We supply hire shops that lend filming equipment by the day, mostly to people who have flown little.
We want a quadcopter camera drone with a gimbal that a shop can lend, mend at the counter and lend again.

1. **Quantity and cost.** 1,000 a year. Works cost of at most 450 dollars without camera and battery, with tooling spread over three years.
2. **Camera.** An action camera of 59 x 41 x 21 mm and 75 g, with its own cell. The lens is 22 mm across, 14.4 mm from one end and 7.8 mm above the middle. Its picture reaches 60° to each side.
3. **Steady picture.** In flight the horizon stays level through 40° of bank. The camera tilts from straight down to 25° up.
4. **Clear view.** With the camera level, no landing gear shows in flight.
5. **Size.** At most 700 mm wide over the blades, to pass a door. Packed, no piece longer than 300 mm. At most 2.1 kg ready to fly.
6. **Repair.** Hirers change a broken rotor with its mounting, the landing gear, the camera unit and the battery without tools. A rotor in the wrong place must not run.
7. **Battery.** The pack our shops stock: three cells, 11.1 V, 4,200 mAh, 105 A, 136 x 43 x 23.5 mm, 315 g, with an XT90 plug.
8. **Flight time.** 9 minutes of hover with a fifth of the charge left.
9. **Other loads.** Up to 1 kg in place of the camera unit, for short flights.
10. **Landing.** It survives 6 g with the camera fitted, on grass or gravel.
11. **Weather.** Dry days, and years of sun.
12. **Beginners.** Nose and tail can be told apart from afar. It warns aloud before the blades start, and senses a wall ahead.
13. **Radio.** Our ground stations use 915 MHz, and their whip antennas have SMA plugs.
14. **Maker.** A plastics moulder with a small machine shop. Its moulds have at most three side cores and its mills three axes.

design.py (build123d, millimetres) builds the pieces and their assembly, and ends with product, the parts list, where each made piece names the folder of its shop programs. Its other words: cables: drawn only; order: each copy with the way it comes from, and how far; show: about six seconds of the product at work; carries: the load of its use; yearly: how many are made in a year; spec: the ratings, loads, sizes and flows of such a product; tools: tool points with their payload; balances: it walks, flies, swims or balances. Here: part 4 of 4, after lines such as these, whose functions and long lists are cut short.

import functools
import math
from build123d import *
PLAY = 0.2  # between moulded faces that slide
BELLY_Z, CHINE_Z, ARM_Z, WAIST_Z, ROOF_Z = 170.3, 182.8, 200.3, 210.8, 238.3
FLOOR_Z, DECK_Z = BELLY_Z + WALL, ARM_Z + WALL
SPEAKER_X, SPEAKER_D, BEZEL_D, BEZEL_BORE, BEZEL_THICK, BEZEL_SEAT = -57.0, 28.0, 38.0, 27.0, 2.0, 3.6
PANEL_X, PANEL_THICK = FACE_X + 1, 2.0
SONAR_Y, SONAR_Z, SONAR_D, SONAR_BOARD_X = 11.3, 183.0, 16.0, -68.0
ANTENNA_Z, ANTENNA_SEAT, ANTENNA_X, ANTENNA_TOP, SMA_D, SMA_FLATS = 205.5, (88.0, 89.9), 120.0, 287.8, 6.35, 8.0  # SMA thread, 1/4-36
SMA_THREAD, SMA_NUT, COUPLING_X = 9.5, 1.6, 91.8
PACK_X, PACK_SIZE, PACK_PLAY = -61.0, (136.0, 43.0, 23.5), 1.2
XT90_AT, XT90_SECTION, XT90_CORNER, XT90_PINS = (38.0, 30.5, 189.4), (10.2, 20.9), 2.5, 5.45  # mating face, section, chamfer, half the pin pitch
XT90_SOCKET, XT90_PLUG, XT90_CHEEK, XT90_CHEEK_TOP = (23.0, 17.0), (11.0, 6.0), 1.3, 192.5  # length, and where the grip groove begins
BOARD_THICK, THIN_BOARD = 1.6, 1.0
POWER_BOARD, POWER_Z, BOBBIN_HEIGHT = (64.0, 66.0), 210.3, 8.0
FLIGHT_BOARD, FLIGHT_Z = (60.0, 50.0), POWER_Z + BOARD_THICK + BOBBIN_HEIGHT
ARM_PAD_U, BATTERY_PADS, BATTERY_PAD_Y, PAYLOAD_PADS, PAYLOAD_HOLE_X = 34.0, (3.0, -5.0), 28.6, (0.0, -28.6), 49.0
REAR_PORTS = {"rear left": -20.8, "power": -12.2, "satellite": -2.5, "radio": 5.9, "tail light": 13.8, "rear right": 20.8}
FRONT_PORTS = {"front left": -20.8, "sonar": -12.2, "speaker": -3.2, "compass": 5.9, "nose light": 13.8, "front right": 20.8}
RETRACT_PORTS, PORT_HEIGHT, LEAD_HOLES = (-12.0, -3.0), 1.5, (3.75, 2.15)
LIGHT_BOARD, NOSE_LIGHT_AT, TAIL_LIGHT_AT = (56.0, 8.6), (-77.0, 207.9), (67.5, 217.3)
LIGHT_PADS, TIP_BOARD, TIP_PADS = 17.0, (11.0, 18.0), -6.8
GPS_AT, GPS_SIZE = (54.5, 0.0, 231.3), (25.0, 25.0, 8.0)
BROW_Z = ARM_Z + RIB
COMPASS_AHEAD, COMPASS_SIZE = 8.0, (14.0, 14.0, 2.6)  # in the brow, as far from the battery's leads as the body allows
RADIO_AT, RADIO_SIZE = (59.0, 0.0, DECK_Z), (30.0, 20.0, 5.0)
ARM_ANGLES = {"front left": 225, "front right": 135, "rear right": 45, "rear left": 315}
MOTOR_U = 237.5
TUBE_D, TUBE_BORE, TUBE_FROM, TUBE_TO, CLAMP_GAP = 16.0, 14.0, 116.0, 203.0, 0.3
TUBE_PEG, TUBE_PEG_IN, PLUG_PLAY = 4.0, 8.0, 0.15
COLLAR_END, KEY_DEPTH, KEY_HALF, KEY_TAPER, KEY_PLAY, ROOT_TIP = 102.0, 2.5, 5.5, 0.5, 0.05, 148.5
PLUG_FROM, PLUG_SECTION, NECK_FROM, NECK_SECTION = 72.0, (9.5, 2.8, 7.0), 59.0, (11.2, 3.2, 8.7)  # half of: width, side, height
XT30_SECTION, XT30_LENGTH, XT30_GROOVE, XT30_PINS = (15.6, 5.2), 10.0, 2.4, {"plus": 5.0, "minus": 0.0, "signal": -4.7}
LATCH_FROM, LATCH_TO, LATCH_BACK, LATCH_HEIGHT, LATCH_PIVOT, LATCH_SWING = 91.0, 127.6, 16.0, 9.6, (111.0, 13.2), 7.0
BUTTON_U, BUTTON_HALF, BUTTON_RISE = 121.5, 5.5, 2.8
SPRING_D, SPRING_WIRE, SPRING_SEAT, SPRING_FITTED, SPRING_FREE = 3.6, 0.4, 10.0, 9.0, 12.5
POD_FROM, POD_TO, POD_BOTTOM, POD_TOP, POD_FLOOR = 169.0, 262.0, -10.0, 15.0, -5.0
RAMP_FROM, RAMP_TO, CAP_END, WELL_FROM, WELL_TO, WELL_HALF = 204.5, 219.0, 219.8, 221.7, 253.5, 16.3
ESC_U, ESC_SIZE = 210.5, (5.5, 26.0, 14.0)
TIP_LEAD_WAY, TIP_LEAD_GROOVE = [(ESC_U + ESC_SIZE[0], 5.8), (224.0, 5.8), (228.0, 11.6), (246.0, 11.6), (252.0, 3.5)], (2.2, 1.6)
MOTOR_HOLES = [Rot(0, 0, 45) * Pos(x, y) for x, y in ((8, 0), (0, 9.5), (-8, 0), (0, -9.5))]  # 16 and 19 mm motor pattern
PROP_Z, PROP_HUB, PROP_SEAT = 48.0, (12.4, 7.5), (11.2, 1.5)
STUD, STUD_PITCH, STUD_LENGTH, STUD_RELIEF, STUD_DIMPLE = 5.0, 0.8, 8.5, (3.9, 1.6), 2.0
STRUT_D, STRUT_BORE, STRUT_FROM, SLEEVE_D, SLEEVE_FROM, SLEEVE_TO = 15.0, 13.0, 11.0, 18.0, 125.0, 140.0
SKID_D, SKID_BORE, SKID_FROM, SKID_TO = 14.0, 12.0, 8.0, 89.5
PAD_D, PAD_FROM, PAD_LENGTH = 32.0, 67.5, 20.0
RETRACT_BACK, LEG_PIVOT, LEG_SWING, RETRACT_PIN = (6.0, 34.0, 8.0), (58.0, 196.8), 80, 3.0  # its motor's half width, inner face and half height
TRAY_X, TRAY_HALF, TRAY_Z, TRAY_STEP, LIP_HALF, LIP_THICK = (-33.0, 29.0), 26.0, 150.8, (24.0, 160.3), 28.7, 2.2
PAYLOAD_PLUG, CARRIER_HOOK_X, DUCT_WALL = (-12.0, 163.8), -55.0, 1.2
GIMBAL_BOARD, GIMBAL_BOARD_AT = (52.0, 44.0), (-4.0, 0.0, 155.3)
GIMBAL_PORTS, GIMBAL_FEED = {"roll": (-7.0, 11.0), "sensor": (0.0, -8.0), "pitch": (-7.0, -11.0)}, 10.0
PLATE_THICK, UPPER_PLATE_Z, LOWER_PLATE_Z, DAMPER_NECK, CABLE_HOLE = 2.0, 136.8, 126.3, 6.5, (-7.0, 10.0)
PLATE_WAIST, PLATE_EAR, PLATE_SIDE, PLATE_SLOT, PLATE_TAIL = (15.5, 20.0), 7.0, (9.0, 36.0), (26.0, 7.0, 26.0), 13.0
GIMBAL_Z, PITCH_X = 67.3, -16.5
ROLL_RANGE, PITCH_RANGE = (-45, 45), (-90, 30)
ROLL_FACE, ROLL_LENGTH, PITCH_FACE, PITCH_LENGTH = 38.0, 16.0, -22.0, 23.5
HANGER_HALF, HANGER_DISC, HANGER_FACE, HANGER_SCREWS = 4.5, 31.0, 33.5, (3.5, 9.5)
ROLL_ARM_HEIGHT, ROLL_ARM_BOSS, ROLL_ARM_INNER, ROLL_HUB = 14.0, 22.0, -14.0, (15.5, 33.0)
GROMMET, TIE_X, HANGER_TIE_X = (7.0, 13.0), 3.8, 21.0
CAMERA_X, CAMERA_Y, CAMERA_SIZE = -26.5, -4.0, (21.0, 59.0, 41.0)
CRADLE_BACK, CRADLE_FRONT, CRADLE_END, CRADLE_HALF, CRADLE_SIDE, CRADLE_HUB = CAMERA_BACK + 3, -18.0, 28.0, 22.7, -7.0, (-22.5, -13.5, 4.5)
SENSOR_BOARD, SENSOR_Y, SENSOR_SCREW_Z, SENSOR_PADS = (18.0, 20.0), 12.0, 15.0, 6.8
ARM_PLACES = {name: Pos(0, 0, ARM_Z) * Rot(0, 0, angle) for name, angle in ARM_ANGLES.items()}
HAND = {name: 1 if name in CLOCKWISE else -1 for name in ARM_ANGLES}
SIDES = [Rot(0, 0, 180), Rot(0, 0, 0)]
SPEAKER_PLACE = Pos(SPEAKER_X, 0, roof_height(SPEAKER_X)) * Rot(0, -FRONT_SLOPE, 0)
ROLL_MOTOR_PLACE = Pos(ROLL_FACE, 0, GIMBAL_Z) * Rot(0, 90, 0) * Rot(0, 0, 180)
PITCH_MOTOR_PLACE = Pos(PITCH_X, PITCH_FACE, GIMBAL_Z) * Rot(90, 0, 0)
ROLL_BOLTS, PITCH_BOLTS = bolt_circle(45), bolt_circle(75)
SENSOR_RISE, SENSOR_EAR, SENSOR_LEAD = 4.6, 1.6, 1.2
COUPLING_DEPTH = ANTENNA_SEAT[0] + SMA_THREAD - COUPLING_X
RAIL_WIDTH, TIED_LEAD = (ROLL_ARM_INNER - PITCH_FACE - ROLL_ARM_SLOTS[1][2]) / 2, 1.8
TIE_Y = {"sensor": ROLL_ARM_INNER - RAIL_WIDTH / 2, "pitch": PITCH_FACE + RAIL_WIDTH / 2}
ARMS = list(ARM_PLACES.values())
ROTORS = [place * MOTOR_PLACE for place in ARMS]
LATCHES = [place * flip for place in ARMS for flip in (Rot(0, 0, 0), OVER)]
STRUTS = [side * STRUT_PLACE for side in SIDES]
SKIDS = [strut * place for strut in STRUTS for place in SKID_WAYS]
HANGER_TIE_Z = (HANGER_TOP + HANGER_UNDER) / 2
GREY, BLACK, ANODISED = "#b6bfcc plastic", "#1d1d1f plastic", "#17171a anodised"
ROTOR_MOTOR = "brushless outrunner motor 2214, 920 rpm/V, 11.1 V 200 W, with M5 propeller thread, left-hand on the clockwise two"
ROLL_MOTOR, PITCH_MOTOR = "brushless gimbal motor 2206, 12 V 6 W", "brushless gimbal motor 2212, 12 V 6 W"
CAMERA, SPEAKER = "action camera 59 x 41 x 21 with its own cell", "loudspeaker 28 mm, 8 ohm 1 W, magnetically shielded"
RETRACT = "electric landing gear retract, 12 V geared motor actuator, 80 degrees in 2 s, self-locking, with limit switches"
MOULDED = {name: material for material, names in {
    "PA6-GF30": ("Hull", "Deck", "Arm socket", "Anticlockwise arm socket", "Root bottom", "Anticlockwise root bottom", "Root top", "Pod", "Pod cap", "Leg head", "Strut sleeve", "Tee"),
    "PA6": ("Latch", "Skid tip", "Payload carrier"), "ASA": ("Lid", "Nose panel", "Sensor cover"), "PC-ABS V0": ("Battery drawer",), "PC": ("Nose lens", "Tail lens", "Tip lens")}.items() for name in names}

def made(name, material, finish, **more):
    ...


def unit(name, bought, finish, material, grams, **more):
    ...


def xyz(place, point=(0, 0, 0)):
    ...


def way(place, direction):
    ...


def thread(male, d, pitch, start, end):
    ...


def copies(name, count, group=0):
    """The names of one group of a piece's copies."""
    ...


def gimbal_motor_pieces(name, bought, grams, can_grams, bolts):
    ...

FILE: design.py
def pieces():
    listed = {}
    colours = {"Nose lens": "#c4fbfb plastic", "Tail lens": "#ffb4ec plastic", "Tip lens": "#f2f6ff plastic"}
    colours |= {name: BLACK for name in ("Latch", "Leg head", "Strut sleeve", "Tee", "Skid tip", "Payload carrier", "Sensor cover")}
    for name, material in MOULDED.items():
        listed |= made(name, material, colours.get(name, GREY))
    for name in ("Power board", "Flight board", "Light board", "Tip board", "Gimbal board", "Sensor board"):
        listed |= made(name, "FR4", "green plastic")
    for name in ("Catch post", "Hanger", "Roll arm", "Cradle"):
        listed |= made(name, "aluminium 6061-T6", ANODISED)
    for name in ("Adapter plate", "Upper plate", "Lower plate", "Lens clamp"):
        listed |= made(name, "aluminium 5052-H32", ANODISED)
    listed |= unit("Retract case", RETRACT, BLACK, "PA6-GF30", 24) | unit("Retract trunnion", RETRACT, ANODISED, "aluminium 7075-T6", 7)
    listed |= unit("Retract pin", RETRACT, "steel", "stainless steel 420", 0.9) | unit("Retract screw", RETRACT, "stainless steel", "stainless steel 304", 0.1)
    listed |= unit("Strut tube", f"carbon fibre tube 15 x 13, cut to {SLEEVE_TO - STRUT_FROM:g}", BLACK, "carbon fibre", 8.8)
    listed |= made("Bezel", "aluminium 6061-T6", "polished aluminium") | made("Latch spring", "stainless steel 304", "stainless steel") | made("Foot pad", "foam", "#2a2b2c foam")
    listed |= unit("Speaker", SPEAKER, "#3a3632 plastic", "ABS", 5) | unit("Speaker dome", SPEAKER, "#8b8a86 paint", "aluminium 1050-H14", 0.2)
    listed |= unit("Sonar", "ultrasonic ranging module 40 kHz, 5 V 15 mA", "#202020 paint", "FR4", 8)
    listed |= unit("Battery", "lithium polymer battery pack 3S 11.1 V 4200 mAh 25C with protection board and thermistor", "#27406e plastic", "PVC", 315)
    listed |= unit("Battery strap", "hook-and-loop strap 16 x 200", BLACK, "PA6", 1.5, flexible=True)
    listed |= unit("Battery plug", "XT90 plug, female, 90 A", "yellow plastic", "PA6", 7) | unit("Battery socket", "XT90 connector, male, 90 A", "yellow plastic", "PA6", 7)
    listed |= unit("Contact socket", "XT30 (2+2) socket, 15 A, 30 A peak", "black plastic", "PA6", 1.5) | unit("Contact plug", "XT30 (2+2) plug, 15 A, 30 A peak", "black plastic", "PA6", 1.5)
    listed |= unit("Rubber mount", "anti-vibration standoff M3 x 8, male and female", "black rubber", "rubber NR", 0.9,
                   threads=[thread(True, 3, 0.5, (0, 0, 0), (0, 0, -6)), thread(False, 3, 0.5, (0, 0, BOBBIN_HEIGHT), (0, 0, BOBBIN_HEIGHT - 4.5))])
    listed |= unit("Satellite receiver", "GNSS receiver with patch antenna, 5 V 50 mA", "#c9b79c plastic", "FR4", 14)
    listed |= unit("Compass", "three-axis compass module, I2C, 5 V 5 mA", "white plastic", "FR4", 1)
    listed |= unit("Radio", "telemetry radio module 915 MHz, 5 V 100 mA", "tin", "FR4", 5)
    listed |= unit("Antenna socket", "SMA bulkhead socket, 1/4-36", "gold", "brass C360", 3, threads=[thread(True, SMA_D, 0.706, (0, 0, 0), (0, 0, SMA_THREAD))])
    listed |= unit("Antenna nut", "SMA bulkhead nut, 1/4-36", "blackened steel", "mild steel S235", 0.3, threads=[thread(False, SMA_D, 0.706, (0, 0, 0), (0, 0, SMA_NUT))])
    listed |= unit("Antenna", "whip antenna 915 MHz with fixed elbow and brass SMA plug", BLACK, "TPE", 9, threads=[thread(False, SMA_D, 0.706, (0, 0, 0), (COUPLING_DEPTH, 0, 0))])
    listed |= unit("Arm tube", f"carbon fibre tube 16 x 14, cut to {TUBE_TO - TUBE_FROM:g} with a {TUBE_PEG:g} mm hole near each end", "#242426 plastic", "carbon fibre", 6.3)
    listed |= unit("Skid tube", f"carbon fibre tube 14 x 12, cut to {SKID_TO - SKID_FROM:g}", "#242426 plastic", "carbon fibre", 5)
    listed |= unit("Speed controller", "brushless speed controller 30 A, 2 to 4 cells, with current limit, stall and heat cut-out, and a short-proof 5 V output", "black plastic", "FR4", 7)
    listed |= unit("Plug ring", "O-ring 14.5 x 1.5, NBR 70, greased", "black rubber", "rubber NBR", 0.1)
    listed |= unit("Motor base", ROTOR_MOTOR, "#d99a3c paint", "aluminium 6061-T6", 7, threads=[thread(False, 3, 0.5, xyz(hole), xyz(hole, (0, 0, 4.5))) for hole in MOTOR_HOLES])
    listed |= unit("Motor stator", ROTOR_MOTOR, "#1f5a3a paint", "electrical steel M270-35A", 15) | unit("Motor winding", ROTOR_MOTOR, "copper", "copper", 10)
    listed |= unit("Motor bearing", ROTOR_MOTOR, "steel", "bearing steel 100Cr6", 0.8) | unit("Motor can", ROTOR_MOTOR, "nickel", "mild steel S235", 18)
    listed |= unit("Motor cap", ROTOR_MOTOR, "#d99a3c paint", "aluminium 6061-T6", 3.5)
    for shaft, turn, hand in (("Motor shaft", "Clockwise", "left-hand"), ("Anticlockwise motor shaft", "Anticlockwise", "right-hand")):
        listed |= unit(shaft, ROTOR_MOTOR, "steel", "stainless steel 420", 6.6,
                       threads=[thread(True, STUD, STUD_PITCH, (0, 0, PROP_Z + STUD_RELIEF[1]), (0, 0, PROP_Z + STUD_LENGTH))])
        listed |= unit(f"{turn} propeller", f"propeller 10 x 3.8, {turn.lower()}, self-tightening, with moulded-in M5 {hand} nut", "#2b2d30 plastic", "PA6-GF30", 11,
                       threads=[thread(False, STUD, STUD_PITCH, (0, 0, -PROP_HUB[1] / 2), (0, 0, PROP_HUB[1] / 2))])
    listed |= unit("Latch pin", "slotted spring pin ISO 8752 2 x 12", "blackened steel", "spring steel", 0.2)
    listed |= unit("Limit pin", "slotted spring pin ISO 8752 2 x 12", "blackened steel", "spring steel", 0.2)
    listed |= unit("Grommet", "rubber grommet for a 10 mm hole", "black rubber", "rubber EPDM", 0.4) | unit("Cable tie", "cable tie 2.5 mm", BLACK, "PA6", 0.1, flexible=True)
    listed |= unit("Hanger tie", "cable tie 2.5 x 100", BLACK, "PA6", 0.1, flexible=True)
    listed |= unit("Damper", "silicone gimbal damper ball, 200 g", "black rubber", "silicone", 1)
    listed |= gimbal_motor_pieces("Roll motor", ROLL_MOTOR, 7, 12.5, ROLL_BOLTS) | gimbal_motor_pieces("Pitch motor", PITCH_MOTOR, 13, 22, PITCH_BOLTS)
    listed |= unit("Camera body", CAMERA, "#2c2c2e plastic", "PC-ABS", 62) | unit("Camera front", CAMERA, "#b9bdc6 paint", "PC-ABS", 3)
    listed |= unit("Camera display", CAMERA, "#46553f plastic", "glass", 1) | unit("Camera lens", CAMERA, "black plastic", "glass", 9)
    listed["Post nut"] = {"bought": "CLINCH M3", "finish": "blackened steel"}
    standard = {"ISO4762 M3x8": ("Root screw", "Pod screw", "Stub screw"), "ISO7380 M3x6": ("Motor screw",), "ISO7380 M3x5": ("Stack screw",),
                "ISO7380 M3x8": ("Hanger screw", "Pylon screw"), "ISO7380 M3x20": ("Post screw",), "ISO4762 M2.5x8": ("Mount screw",), "ISO4762 M2x8": ("Lid screw", "Pitch screw", "Clamp screw"), "ISO4762 M2x6": ("Roll screw",),
                "ISO4762 M2x5": ("Board screw",), "ISO4762 M2x4": ("Sensor screw",), "ISO4026 M3x4": ("Set screw",),
                "INSERT M3x4": ("Root insert", "Pod insert", "Stub insert", "Stack insert", "Pylon insert"), "INSERT M2.5x4": ("Mount insert",), "INSERT M2x4": ("Lid insert", "Board insert")}
    return listed | {name: {"bought": size} for size, names in standard.items() for name in names}


def motor_parts(name, k=0):
    """A motor's standing and turning copies. The rotors' shafts are threaded in two hands."""
    shaft = handed("Motor shaft", k) if name == "Motor" else f"{name} shaft-{k + 1}"
    return ([f"{name} {part}-{k + 1}" for part in ("base", "stator", "winding")] + copies(f"{name} bearing", 2, k), [shaft, *[f"{name} {part}-{k + 1}" for part in ("cap", "can")]])


def handed(name, k):
    """The copy of a piece that is keyed to the hand of arm k."""
    return f"Anticlockwise {name.lower()}-{k // 2 + 1}" if k % 2 else f"{name}-{k // 2 + 1}"


def propeller_on(k):
    """The propeller that fits the thread of rotor k."""
    blades = "Anticlockwise propeller" if k % 2 else "Clockwise propeller"
    return f"{blades}-{k // 2 + 1}"


def retract_parts(k):
    """A retract's standing copies, and its trunnion."""
    return [f"Retract case-{k + 1}", *copies("Retract pin", 2, k), *copies("Retract screw", 2, k)], [f"Retract trunnion-{k + 1}"]


UP, DOWN, AHEAD, ASTERN = [0, 0, 1], [0, 0, -1], [-1, 0, 0], [1, 0, 0]
LEGS, RETRACT_SECONDS = ["left leg", "right leg"], 2
CAMERA_PARTS = ["Camera body-1", "Camera front-1", "Camera display-1", "Camera lens-1"]


def put(names, source=None, travel=30, **more):
    names = [names] if isinstance(names, str) else names
    return {"put": names, "from": source, "travel": travel, **more} if source else {"put": names}


def mechanism():
    """Bodies, joints, drives and joins."""
    bodies, joints, drives, stops, springs = {"frame": []}, [], [], [], []
    # A rib in its grip groove holds each connector against plugging and unplugging; where the bed stays open above, glue keeps it down.
    # Every screw in metal or in an insert comes with a dry locking patch, which does not craze the plastics and which no join names
    # Four screws draw each pod's cap, and two each root's halves, shut on the arm's tube across CLAMP_GAP. Every M3 screw in nylon is tightened to 0.2 N m.
    joins = [["Nose panel-1", "Hull-1", "glue"], ["Sonar-1", "Hull-1", "glue"], ["Nose lens-1", "Lid-1", "glue"], ["Tail lens-1", "Lid-1", "glue"], ["Bezel-1", "Lid-1", "glue"],
             ["Speaker-1", "Bezel-1", "glue"], ["Satellite receiver-1", "Lid-1", "glue"], ["Light board-1", "Lid-1", "glue"], ["Light board-2", "Lid-1", "glue"],
             ["Radio-1", "Deck-1", "glue"], ["Compass-1", "Nose panel-1", "glue"], ["Battery socket-1", "Hull-1", "glue"], ["Battery plug-1", "Battery drawer-1", "glue"],
             ["Battery drawer-1", "Hull-1", "snap"], ["Payload carrier-1", "Hull-1", "snap"], ["Contact socket-5", "Hull-1", "glue"], ["Contact plug-5", "Payload carrier-1", "glue"],
             ["Sensor board-1", "Sensor cover-1", "glue"], ["Camera lens-1", "Camera front-1", "glue"], ["Camera display-1", "Camera body-1", "glue"]]
    joins += [[insert, "Hull-1", "press"] for insert in copies("Stub insert", 12)] + [[insert, "Deck-1", "press"] for insert in copies("Lid insert", 4) + copies("Stack insert", 4)]
    joins += [[insert, "Deck-1" if k % 2 else "Hull-1", "press"] for k, insert in enumerate(copies("Mount insert", 8))]
    joins += [[insert, "Payload carrier-1", "press"] for insert in copies("Pylon insert", 4) + copies("Board insert", 4)]
    joins += [[damper, plate, "snap"] for damper in copies("Damper", 4) for plate in ("Upper plate-1", "Lower plate-1")]
    joins += [["Grommet-1", "Lower plate-1", "snap"], ["Grommet-2", "Upper plate-1", "snap"], ["Battery strap-1", "Battery drawer-1", "tie"], ["Battery strap-1", "Battery-1", "tie"]]
    joins += [[tie, "Roll arm-1", "tie"] for tie in copies("Cable tie", 2)] + [["Hanger tie-1", "Hanger-1", "tie"]] + [[nut, "Upper plate-1", "press"] for nut in copies("Post nut", 4)]
    joins += [[pin, bracket, "press"] for k, bracket in enumerate(("Hanger-1", "Roll arm-1")) for pin in copies("Limit pin", 2, k)]
    for k, (leg, side) in enumerate(zip(LEGS, SIDES)):
        (case, *_), (trunnion,) = retract_parts(k)
        head, ferrule, strut, tee = [f"{piece}-{k + 1}" for piece in ("Leg head", "Strut sleeve", "Strut tube", "Tee")]
        bodies[leg] = [trunnion, head, ferrule, strut, tee, *[copy for piece in ("Skid tube", "Skid tip", "Foot pad") for copy in copies(piece, 2, k)]]
        joints.append({"name": leg, "type": "hinge", "on": "frame", "moves": leg, "at": xyz(side, (0, *LEG_PIVOT)), "axis": way(side, ASTERN), "range": [0, LEG_SWING], "lifted": True})
        drives.append({"joint": leg, "by": [case, trunnion], "rated": 0.4, "peak": 0.8, "speed": LEG_SWING / RETRACT_SECONDS, "brake": True})
        joins += [[head, trunnion, "snap"], [strut, head, "glue"], [ferrule, strut, "glue"], [strut, tee, "glue"]]
        for n in (2 * k + 1, 2 * k + 2):
            joins += [[f"Skid tube-{n}", tee, "glue"], [f"Skid tip-{n}", f"Skid tube-{n}", "glue"], [f"Foot pad-{n}", f"Skid tube-{n}", "glue"]]
    for k, (name, place) in enumerate(ARM_PLACES.items()):
        n, arm, rotor, (standing, turning) = k + 1, f"{name} arm", f"{name} rotor", motor_parts("Motor", k)
        socket, halves = handed("Arm socket", k), (handed("Root bottom", k), f"Root top-{n}")
        bodies[arm] = [*halves, *[f"{piece}-{n}" for piece in ("Contact plug", "Arm tube", "Pod", "Pod cap", "Tip lens", "Tip board", "Speed controller")], *standing, *copies("Plug ring", 2, k)]
        bodies[arm] += [copy for piece in ("Root screw", "Root insert", "Pod screw", "Pod insert", "Motor screw") for copy in copies(piece, 4, k)] + copies("Latch pin", 2, k) + copies("Latch spring", 2, k)
        bodies[rotor] = turning + [propeller_on(k)]
        latches = [f"{name} latch {side}" for side in "ab"]
        joints.append({"name": f"{name} release", "type": "slide", "on": "frame", "moves": arm, "at": xyz(place, (COLLAR_END, 0, 0)), "axis": way(place, (1, 0, 0)), "range": [0, 36],
                       "comes_out": True, "after": {latch: LATCH_SWING for latch in latches}, "holds_by": [f"Latch-{2 * k + 1}", socket]})  # both latches hold
        stops.append({"joint": f"{name} release", "at": 0, "between": [halves[0], socket]})
        joints.append({"name": rotor, "type": "hinge", "on": arm, "moves": rotor, "at": xyz(ROTORS[k]), "axis": [0, 0, -HAND[name]]})
        drives.append({"joint": rotor, "by": [f"Motor stator-{n}", f"Motor can-{n}"], "rated": 0.12, "peak": 0.17, "speed": 47400})
        for j, latch in enumerate(latches, 2 * k):
            bodies[latch] = [f"Latch-{j + 1}"]
            joints.append({"name": latch, "type": "hinge", "on": arm, "moves": latch, "at": xyz(LATCHES[j], (*LATCH_PIVOT, 0)), "axis": way(LATCHES[j], DOWN), "range": [0, LATCH_SWING]})
            stops += [{"joint": latch, "at": end, "between": [f"Latch-{j + 1}", halves[0]]} for end in (0, LATCH_SWING)]
            springs.append({"copy": f"Latch spring-{j + 1}", "from": [arm, xyz(LATCHES[j], (BUTTON_U, SPRING_SEAT, 0))], "to": [latch, xyz(LATCHES[j], (BUTTON_U, SPRING_SEAT + SPRING_FITTED, 0))]})
            joins += [[f"Latch pin-{j + 1}", half, "press"] for half in halves]
        joins += [[insert, halves[j // 2], "press"] for j, insert in enumerate(copies("Root insert", 4, k))]
        joins += [[insert, f"Pod-{n}", "press"] for insert in copies("Pod insert", 4, k)]
        joins += [[f"Root top-{n}", f"Arm tube-{n}", "clamp"], [f"Pod cap-{n}", f"Arm tube-{n}", "clamp"], [f"Tip lens-{n}", f"Pod-{n}", "glue"],
                  [f"Tip board-{n}", f"Tip lens-{n}", "glue"], [f"Speed controller-{n}", f"Pod-{n}", "glue"]]
    bodies["roll arm"] = ["Roll arm-1", "Set screw-1", *copies("Cable tie", 2), *copies("Limit pin", 2, 1), *motor_parts("Roll motor")[1], *motor_parts("Pitch motor")[0], *copies("Pitch screw", 4)]
    bodies["cradle"] = ["Cradle-1", "Set screw-2", "Lens clamp-1", "Sensor cover-1", "Sensor board-1", *motor_parts("Pitch motor")[1], *CAMERA_PARTS, *copies("Clamp screw", 2), *copies("Sensor screw", 2)]
    joints += [{"name": "gimbal roll", "type": "hinge", "on": "frame", "moves": "roll arm", "at": xyz(ROLL_MOTOR_PLACE), "axis": ASTERN, "range": list(ROLL_RANGE)},
               {"name": "gimbal pitch", "type": "hinge", "on": "roll arm", "moves": "cradle", "at": xyz(PITCH_MOTOR_PLACE), "axis": [0, 1, 0], "range": list(PITCH_RANGE)}]
    drives += [{"joint": "gimbal roll", "by": ["Roll motor stator-1", "Roll motor can-1"], "rated": 0.035, "peak": 0.05, "speed": 200},
               {"joint": "gimbal pitch", "by": ["Pitch motor stator-1", "Pitch motor can-1"], "rated": 0.04, "peak": 0.06, "speed": 200}]
    return {"bodies": bodies, "joins": joins, "joints": joints, "stops": stops, "springs": springs, "drives": drives}


def arm_steps(k, place):
    """One arm: pod and root are built apart and clamped on the tube."""
    n, inward = k + 1, way(place, (-1, 0, 0))
    inserts, screws = copies("Root insert", 4, k), copies("Root screw", 4, k)
    steps = [{"group": f"light {n}", "steps": [put(f"Tip lens-{n}"), put(f"Tip board-{n}", inward, 10)]},
             {"group": f"pod {n}", "steps": [put(f"Pod-{n}"), put(copies("Pod insert", 4, k), UP), {"put": [f"@light {n}"], "path": [way(place, (-2.8, 0, 0)), [0, 0, 35]]},
                                             put(sum(motor_parts("Motor", k), []), UP, 40), put(copies("Motor screw", 4, k), DOWN), put(f"Speed controller-{n}", UP)]},
             {"group": f"root top {n}", "steps": [put(f"Root top-{n}"), put(inserts[2:], DOWN)]}]
    steps += [{"group": f"latch {j + 1}", "steps": [put(f"Latch-{j + 1}"), put(f"Latch spring-{j + 1}", way(LATCHES[j], (0, -1, 0)), 15)]} for j in (2 * k, 2 * k + 1)]
    steps.append({"group": f"socket {n}", "steps": [put(handed("Arm socket", k)), put(f"Contact socket-{n}", UP)]})
    steps.append({"group": f"arm {n}", "steps": [
        put(handed("Root bottom", k)), put(inserts[:2], UP), put(f"Contact plug-{n}", UP), put(f"Arm tube-{n}", UP), put(f"@root top {n}", UP), put(screws[:2], UP), put(screws[2:], DOWN),
        put(f"@pod {n}", DOWN, 60), put(f"Pod cap-{n}", UP), put(copies("Pod screw", 4, k), UP), *[put(ring, inward, 35) for ring in reversed(copies("Plug ring", 2, k))]]})
    return steps

def order():
    steps = [step for k, place in enumerate(ARMS) for step in arm_steps(k, place)]
    for k, strut in enumerate(STRUTS):
        skids = [put(f"{piece}-{j + 1}", way(SKIDS[j], UP), 40) for j in (2 * k, 2 * k + 1) for piece in ("Skid tube", "Foot pad", "Skid tip")]
        steps.append({"group": f"leg {k + 1}", "steps": [put(f"Tee-{k + 1}"), *[put(f"{piece}-{k + 1}", way(strut, UP), 35) for piece in ("Strut tube", "Strut sleeve", "Leg head")], *skids]})
    mount_inserts, normal = [copies("Mount insert", 4, k) for k in (0, 1)], way(SPEAKER_PLACE, UP)
    steps += [
        {"group": "nose", "steps": [put("Nose panel-1"), put("Sonar-1", ASTERN), put("Compass-1", UP)]},
        {"group": "deck", "steps": [put("Deck-1"), put(copies("Lid insert", 4) + copies("Stack insert", 4), UP), *[put(mount_inserts[k][1::2], way(SIDES[k], (0, 1, 0))) for k in (0, 1)],
                                    {"put": ["Antenna socket-1"], "path": [[-SMA_THREAD - PLAY, 0, 0], [0, 0, 20]]}, put("Antenna nut-1", ASTERN), put("Radio-1", UP)]},
        {"group": "lid", "steps": [put("Lid-1"), put("Nose lens-1", AHEAD), put("Tail lens-1", ASTERN), put("Bezel-1", normal), put(["Speaker-1", "Speaker dome-1"], way(SPEAKER_PLACE, DOWN), 40),
                                   put(copies("Light board", 2), DOWN), put("Satellite receiver-1", DOWN)]},
        {"group": "battery", "steps": [put("Battery drawer-1"), put("Battery-1", UP, 40), put("Battery plug-1", UP), {"put": ["Battery strap-1"], "in_place": "tied"}]},
        {"group": "sensor", "steps": [put("Sensor cover-1"), put("Sensor board-1", AHEAD)]},
        {"group": "camera arm", "steps": [put("Roll arm-1"), put(copies("Limit pin", 2, 1), [0, 1, 0]), put(sum(motor_parts("Pitch motor"), []), [0, -1, 0]), put(copies("Pitch screw", 4), [0, 1, 0]),
                                          put("Cradle-1", [0, 1, 0], 60), put("Set screw-2", AHEAD), put("@sensor", [0, 1, 0], 40), put(copies("Sensor screw", 2), ASTERN, 12),
                                          {"put": copies("Cable tie", 2), "in_place": "tied"}]},
        {"group": "hanger", "steps": [put("Lower plate-1"), put("Grommet-1", UP), put("Hanger-1", ASTERN, 40), put(copies("Hanger screw", 2), DOWN, 15), put(copies("Limit pin", 2), AHEAD),
                                      put(copies("Damper", 4), UP), {"put": ["Hanger tie-1"], "in_place": "tied"}]},
        {"group": "upper plate", "steps": [put("Upper plate-1"), put(copies("Post nut", 4), UP), put("Grommet-2", DOWN), put("Adapter plate-1", UP)]},
        {"group": "carrier", "steps": [put("Payload carrier-1"), put(copies("Pylon insert", 4), DOWN), put(copies("Board insert", 4), UP), put("Gimbal board-1", UP),
                                       put(copies("Board screw", 4), UP), put("Contact plug-5", UP), put("@upper plate", DOWN), put(copies("Pylon screw", 4), DOWN)]},
        # The gimbal's three plugs go up through both grommets and the board's hole, and into their sockets in the open tray.
        {"group": "payload", "steps": [put("@carrier"), put("@hanger", DOWN), put(copies("Catch post", 4), DOWN), put(copies("Post screw", 4), DOWN),
                                       put(sum(motor_parts("Roll motor"), []), ASTERN), put(copies("Roll screw", 4), AHEAD), put("@camera arm", AHEAD, 80), put("Set screw-1", [0, 1, 0]),
                                       put(CAMERA_PARTS, AHEAD), put("Lens clamp-1", AHEAD), put(copies("Clamp screw", 2), AHEAD)]},
        put("Hull-1"), put(copies("Stub insert", 12), UP), *[put(mount_inserts[k][::2], way(SIDES[k], (0, 1, 0))) for k in (0, 1)],
        # The six sockets come with their leads on, cut long. These are threaded through the deck and the power board one by one, and soldered and trimmed from above.
        put("Contact socket-5", UP, 45), put("Battery socket-1", UP), put("@nose", UP, 40), *[put(f"@socket {n}", UP) for n in (1, 2, 3, 4)],
        put("@deck", UP), put(copies("Stub screw", 12), UP)]
    for k, side in enumerate(SIDES):
        out = way(side, (0, 1, 0))
        steps += [put(sum(retract_parts(k), []), out), put(copies("Mount screw", 4, k), out)]
    steps += [put("Power board-1", UP), put(copies("Rubber mount", 4), UP), put("Flight board-1", UP), put(copies("Stack screw", 4), UP)]
    steps += [put("@lid", UP, 45), put(copies("Lid screw", 4), UP), put("Antenna-1", ASTERN), put("@leg 1", DOWN, 50), put("@leg 2", DOWN, 50), put("@payload", AHEAD, 170)]
    for k, place in enumerate(ARMS):
        steps += [put(f"@arm {k + 1}", way(place, (1, 0, 0)), 48), *[put(f"@latch {j + 1}", way(LATCHES[j], (0, 1, 0)), 15) for j in (2 * k, 2 * k + 1)], {"put": copies("Latch pin", 2, k), "path": [[0, 0, -25], way(place, (180, 0, 0))]},  # in under the arm, well above the feet
                  put(propeller_on(k), UP)]
    return steps + [put("@battery", ASTERN, 150)]


RED, DARK, SIGNAL = "red rubber", "black rubber", "white rubber"
PHASES, POLES = ((-1, RED), (0, "yellow rubber"), (1, DARK)), ((1, RED), (-1, DARK))


def bends(body, corners, place=Pos()):
    """A cable's way along straight runs, each corner rounded as widely as its neighbours allow."""
    points = [(place * Pos(*corner)).position for corner in corners]
    runs = [b - a for a, b in zip(points, points[1:])]
    room = [run.length * (1 if len(runs) > 1 and k in (0, len(runs) - 1) else 0.5) for k, run in enumerate(runs)]
    stations = [(points[0], runs[0])]
    for k in range(1, len(runs)):
        back = min(room[k - 1], room[k])
        stations += [(points[k] - runs[k - 1].normalized() * back, runs[k - 1]), (points[k] + runs[k].normalized() * back, runs[k])]
    stations.append((points[-1], runs[-1]))
    kept = [s for k, s in enumerate(stations) if k in (0, len(stations) - 1) or min((s[0] - stations[k - 1][0]).length, (s[0] - points[-1]).length) > 0.5]
    return [[body, [round(v, 2) for v in point], [round(v, 3) for v in run.normalized()]] for point, run in kept]


def cable(d, finish, *parts):
    return {"d": d, "finish": finish, "through": [station for part in parts for station in part]}


def arm_cables(name, place):
    """From the boards to the arm's socket, and from its plug to the speed controller, the motor and the tip light."""
    arm, s, listed = f"{name} arm", HAND[name], []
    socket, plug, esc_out = PLUG_FROM - PLAY - XT30_LENGTH, PLUG_FROM + XT30_LENGTH, ESC_U + ESC_SIZE[0]
    for pin, d, finish, inside in (("plus", 2.6, RED, 2.9), ("minus", 2.6, DARK, 0), ("signal", 1.4, SIGNAL, -2.4)):
        v = s * XT30_PINS[pin]
        listed.append(cable(d, finish, bends(arm, [(plug, v, 0), (plug + 4, v, 0), (plug + 13, s * inside, 0), (ESC_U, s * inside, 0)], place)))
        if pin != "signal":
            listed.append(cable(d, finish, bends("frame", [(socket, v, 0), (socket - 4, v, 0), (socket - 12, v, 2.3), (ARM_PAD_U, v, 2.3), (ARM_PAD_U, v, POWER_Z - ARM_Z)], place)))
    port_y, end = (FRONT_PORTS | REAR_PORTS)[name], FLIGHT_BOARD[0] / 2 * (1 if name in REAR_PORTS else -1)
    listed.append(cable(1.4, SIGNAL, bends("frame", [*[xyz(place, (u, s * XT30_PINS["signal"], 0)) for u in (socket, 52)], (1.3 * end, port_y, PORT_Z), (end, port_y, PORT_Z)])))
    listed += [cable(2.6, finish, bends(arm, [(esc_out, 2.7 * k, -2.5), (MOTOR_U - 9, 2.7 * k, -2.5)], place)) for k, finish in PHASES]
    tip = [*[(u, v, POD_FLOOR - TIP_LEAD_GROOVE[1] / 2) for u, v in TIP_LEAD_WAY], (WELL_TO + 1, 1, POD_FLOOR + TIP_BOARD[1] / 2 + TIP_PADS)]
    return listed + [cable(1.2, DARK, bends(arm, tip, place))]


PORT_Z = FLIGHT_Z + BOARD_THICK + PORT_HEIGHT


def body_cables():
    (x90, y90, z90), edge, listed = XT90_AT, FLIGHT_BOARD[0] / 2, []
    for (s, finish), pad in zip(POLES, BATTERY_PADS):  # the pack's two leads lie against each other, so that their fields cancel
        pair, pin, end = z90 + s * 2.25, z90 + s * XT90_PINS, PACK_X + PACK_SIZE[0]
        listed += [cable(4.4, finish, bends("frame", [(end, -16, pair), (end + 10, -6, pair), (end + 10, 10, pair), (end - 1, y90, pair), (x90 + 18, y90, pin), (x90 + XT90_PLUG[0], y90, pin)])),
                   cable(4.4, finish, bends("frame", [(x90 - XT90_SOCKET[0], y90, pin), (pad, y90, pin), (pad, BATTERY_PAD_Y, POWER_Z)]))]
    power_z, radio_z, gps_z = POWER_Z + BOARD_THICK + PORT_HEIGHT, DECK_Z + 2.8, GPS_AT[2] - 6
    rear = {"power": lambda y: [(edge + 8, y, PORT_Z), (edge + 8, y, power_z), (POWER_BOARD[0] / 2, y, power_z)],
            "satellite": lambda y: [(edge + 3, y, PORT_Z), (edge + 10, y, gps_z), (GPS_AT[0] - GPS_SIZE[0] / 2 + 1.5, y, gps_z)],
            "radio": lambda y: [(edge + 7, y, PORT_Z), (edge + 7, y, radio_z), (RADIO_AT[0] - RADIO_SIZE[0] / 2, y, radio_z)],
            "tail light": lambda y: [(edge + 6, y, PORT_Z), (50, LIGHT_PADS, TAIL_LIGHT_AT[1]), (TAIL_LIGHT_AT[0], LIGHT_PADS, TAIL_LIGHT_AT[1])]}
    front = {"sonar": lambda y: [(-edge - 7, y, PORT_Z), (-50, y, 208.3), (SONAR_BOARD_X + 0.8, y, 208.3), (SONAR_BOARD_X + 0.8, y, SONAR_Z + 10)],
             "compass": lambda y: [(-edge - 7, y, PORT_Z), (-52, y, 207.3), (-68, 5, BROW_Z + 0.85), (PANEL_X - COMPASS_AHEAD + COMPASS_SIZE[0] / 2, 5, BROW_Z + 0.85)],
             "nose light": lambda y: [(-edge - 7, y, PORT_Z), (-55, LIGHT_PADS, NOSE_LIGHT_AT[1]), (NOSE_LIGHT_AT[0], LIGHT_PADS, NOSE_LIGHT_AT[1])]}
    listed += [cable(1.5, SIGNAL, bends("frame", [(edge, REAR_PORTS[name], PORT_Z), *rest(REAR_PORTS[name])])) for name, rest in rear.items()]
    listed += [cable(1.5, SIGNAL, bends("frame", [(-edge, FRONT_PORTS[name], PORT_Z), *rest(FRONT_PORTS[name])])) for name, rest in front.items()]
    for s, finish in POLES:
        y = FRONT_PORTS["speaker"] + s * 0.6
        listed.append(cable(1, finish, bends("frame", [(-edge, y, PORT_Z), (-edge - 8, y, PORT_Z), xyz(SPEAKER_PLACE, (7.6, s * 2.5, -BEZEL_SEAT - 4.5))])))
    listed.append(cable(1.4, DARK, bends("frame", [(RADIO_AT[0] + RADIO_SIZE[0] / 2, 0, ANTENNA_Z), (ANTENNA_SEAT[0] - 7, 0, ANTENNA_Z)])))
    low, mouth = (DECK_Z + POWER_Z) / 2, -POWER_BOARD[0] / 2
    for s, x, y in zip((-1, 1), (4.5, -1.0), RETRACT_PORTS):  # the retracts' leads run between the deck and the power board, and up round its front edge
        run = [(x, s * RETRACT_BACK[1], low), (x, s * 6, low), (-20, s * 6, low), (mouth - 2, y, low), (mouth - 9, y, low), (mouth - 9, y, power_z), (mouth, y, power_z)]
        listed.append(cable(1.5, DARK, bends("frame", run)))
    (pad_x, pad_y), (plug_y, plug_z) = PAYLOAD_PADS, PAYLOAD_PLUG
    for rank, finish in enumerate((RED, DARK, SIGNAL), -1):
        start, x, z, y = pad_x - 1.7 + 3.4 * rank, PAYLOAD_HOLE_X + 1.6 * rank, z90 + 1.6 * rank, plug_y + 3.5 * rank
        listed.append(cable(1.5, finish, bends("frame", [(start, pad_y, POWER_Z), (start, pad_y, z), (x, pad_y, z), (x, pad_y, plug_z), (x, y, plug_z), (TRAY_X[1] + XT30_LENGTH, y, plug_z)])))
    return listed


def gimbal_cables():
    (plug_y, plug_z), x, board_z, listed = PAYLOAD_PLUG, CABLE_HOLE[0], GIMBAL_BOARD_AT[2], []
    for k, finish in (*POLES, (0, SIGNAL)):
        pad_x, y = GIMBAL_FEED + (1.7 if k else -1.7), plug_y + 1.6 * k
        listed.append(cable(1.5, finish, bends("frame", [(TRAY_X[1] - XT30_LENGTH, y, plug_z), (pad_x, y, plug_z), (pad_x, y, board_z + BOARD_THICK)])))

    def down(port, dx, y, beside, z):
        """From a socket on the gimbal board, down through the board and the plates, and back along the hanger's side to its tie."""
        socket, crest, under = GIMBAL_PORTS[port], BELLY_Z - 2.5, LOWER_PLATE_Z - 7 + z - HANGER_TIE_Z
        return [(*socket, board_z + BOARD_THICK), (*socket, crest), (x + dx, y, crest), (x + dx, y, under), (6, beside, under), (PLATE_TAIL + 3, beside, z), (HANGER_TIE_X + 3, beside, z)]
    top, mouth, beside = GIMBAL_Z + (ROLL_ARM_HEIGHT + TIED_LEAD) / 2, CRADLE_BACK + 2, HANGER_HALF + TIED_LEAD / 2
    roll = bends("frame", down("roll", -0.6, 1, beside, HANGER_TIE_Z) + [(33, beside, HANGER_TIE_Z), (33, beside, 95.3), (ROLL_FACE + 0.9, beside, 86.3), (ROLL_FACE + 0.9, beside, GIMBAL_Z + 12.8)])
    # Two leads hang across the roll axis in a bow from the hanger's tie to their ties on the arm: 80 mm or more are free, and the limit pins allow a pull to 76
    pitch = bends("frame", down("pitch", -0.6, -1, -beside, HANGER_TIE_Z + 1) + [(34, -beside, HANGER_TIE_Z + 1), (34, -beside, 106.3), (31, -beside - 1, 91.3)])
    pitch += bends("roll arm", [(24, -12, top + 0.6), (11, TIE_Y["pitch"], top), (0, TIE_Y["pitch"], top), (PITCH_X + 13.8, PITCH_FACE - 1, top)])
    sensor = bends("frame", down("sensor", 1.2, 0, -beside, HANGER_TIE_Z - 1) + [(32, -beside, HANGER_TIE_Z - 1), (32, -beside, 106.3), (29, -beside, 91.3)])
    # The sensor's lead rolls in a loop across the pitch axis: 69 mm are free between its tie and the cover, which are never more than 28 apart
    sensor += bends("roll arm", [(22, -9, top + 0.6), (11, TIE_Y["sensor"], top), (-5, TIE_Y["sensor"], top), (-17, TIE_Y["sensor"], top + 5.8), (-17, TIE_Y["sensor"], top + 10.6),
                                 (-13.5, TIE_Y["sensor"], top + 12.6)])
    sensor += bends("cradle", [(1, -2.8, GIMBAL_Z), (mouth, -1.1, GIMBAL_Z), (mouth, 3, GIMBAL_Z), (CRADLE_BACK + SENSOR_RISE - THIN_BOARD, SENSOR_Y - SENSOR_PADS, GIMBAL_Z)])
    return listed + [cable(TIED_LEAD, DARK, roll), cable(TIED_LEAD, DARK, pitch), cable(SENSOR_LEAD, DARK, sensor)]


def cables():
    return [c for name, place in ARM_PLACES.items() for c in arm_cables(name, place)] + body_cables() + gimbal_cables()


FULL_THRUST, LANDING, GIMBAL_LANDING = 10, 25, 16  # newtons: one rotor at 7900 rpm; one pad, and all that hangs from the dampers, in a landing of 6 g


def rotors_at(turns):
    return {f"{name} rotor": 360 * turns for name in ARM_ANGLES}


def legs_at(angle):
    return {leg: angle for leg in LEGS}


product = {
    "name": "Modular camera quadcopter with two-axis gimbal",
    "yearly": 1000,
    "pieces": pieces(),
    **mechanism(),
    "balances": True,
    "tools": [{"on": "Cradle-1", "at": [PITCH_X, CAMERA_Y + CAMERA_SIZE[1] / 2, GIMBAL_Z], "payload_kg": 0.075}],
    "carries": [{"on": ["Payload carrier-1"], "newtons": 10}],
    # Battery rail: 11.1 V from the 3S pack (105 A continuous), 20 A in a hover (10 minutes) and 70 A in a burst of full thrust, by the 90 A XT90 and 12 AWG leads through the power board's shunt.
    #   The pack's own board balances its cells and cuts a short; it is charged outside the aircraft, through the XT90.
    #   Each rotor motor: from the 30 A speed controller in its pod, whose limit is set to 17 A and which cuts out on a stall; fed by 16 AWG leads and the arm's XT30,
    #   which a 25 A fuse guards against a short. Its command comes from the flight board on the signal contacts, scaled to the pack's voltage, so that a full pack drives it no harder.
    #   The controller lets a slowing rotor coast, as braking would unscrew the propeller.
    #   Payload: 1.5 A peak through a 2 A fuse and the bay's XT30, with the signals for tilt and roll trim.
    #   Retracts: 0.3 A each, 0.8 A stalled, through one 2 A fuse and two three-way sockets on the power board. Each has its own driver and limit switches, and takes the flight board's gear signal.
    #   They rise 2 m above the start and come down for every landing, also on a lost link; their lead screws hold them without power.
    # 5 V rails: each tip light takes 40 mA from its speed controller's short-proof output.
    #   A 2 A converter on the power board, 0.8 A used, feeds the flight board by the seven-way lead, which also carries the battery's current and voltage and the gear signal.
    #   From the flight board's sockets: satellite receiver (serial), compass (I2C), radio (serial; coaxial lead to the antenna), sonar (ping, echo),
    #   speaker (1 W amplifier), nose and tail lights (a transistor each); one socket is free for a hobby receiver as a second link.
    #   The compass is calibrated in the finished aircraft, for the fixed magnets and against the shunt's current.
    # 3.3 V rails: a regulator on the flight board (controller, gyroscope, barometer, speech memory) and one on the gimbal board (controller, sensor).
    # Gimbal: roll and pitch motors take 0.8 A peak each from a three-phase driver, by three-core leads; the cradle's sensor closes the loop by a four-core lead. The camera runs on its own cell.
    #   While the legs are down, the flight board keeps the roll trim that it sends within 30 degrees, where the camera clears the ground by 20 mm.
    # There are no encoders or fans, and no brakes but the retracts' locks.
    # Arming: the aircraft wakes disarmed when the drawer is pushed home, and the rotors start only on the radio's command, on the ground with the throttle shut, after a spoken warning.
    # Lost link: the rotors keep running. The aircraft hovers for 3 s, then flies back to its start by satellite, compass and barometer, and lands;
    #   without a satellite fix, or when the pack falls to 10.5 V, it lands where it is.
    # Stopping: it disarms once it has landed, or on the radio's stop command. If the flight board hangs, its watchdog ends the commands and the speed controllers stop
    #   by themselves, so nobody reaches in among the blades. Pulling the battery drawer then cuts every rail.
    # A lead of several cores is drawn as one cable, and the lid's leads without the 60 mm of slack that lets it be lifted and unplugged
    "cables": cables(),
    "order": order(),
    "show": [{"light": True, "move": rotors_at(2), "seconds": 0.8},
             {"move": {**rotors_at(8), **legs_at(LEG_SWING), "gimbal pitch": -90}, "seconds": RETRACT_SECONDS, "steady": True},
             {"move": {**rotors_at(11), "gimbal pitch": -30, "gimbal roll": 35}, "seconds": 0.9, "steady": True},
             {"move": {**rotors_at(14), "gimbal pitch": 20, "gimbal roll": -15}, "seconds": 0.9, "steady": True},
             {"move": {**rotors_at(19), **legs_at(0), "gimbal pitch": 0, "gimbal roll": 0}, "seconds": RETRACT_SECONDS}],
    "spec": {"grams": 1750, "volts": 11.1,
             "loads": [{"on": "Pod-1", "newtons": FULL_THRUST, "way": UP, "at": xyz(ROTORS[0])},
                       {"on": "Skid tube-1", "newtons": LANDING, "way": UP, "at": xyz(SKIDS[0], (0, 0, PAD_FROM + PAD_LENGTH / 2))},
                       {"on": "Lower plate-1", "newtons": GIMBAL_LANDING, "way": DOWN, "at": [HANGER_SCREWS[0], 0, LOWER_PLATE_Z]}]},
}
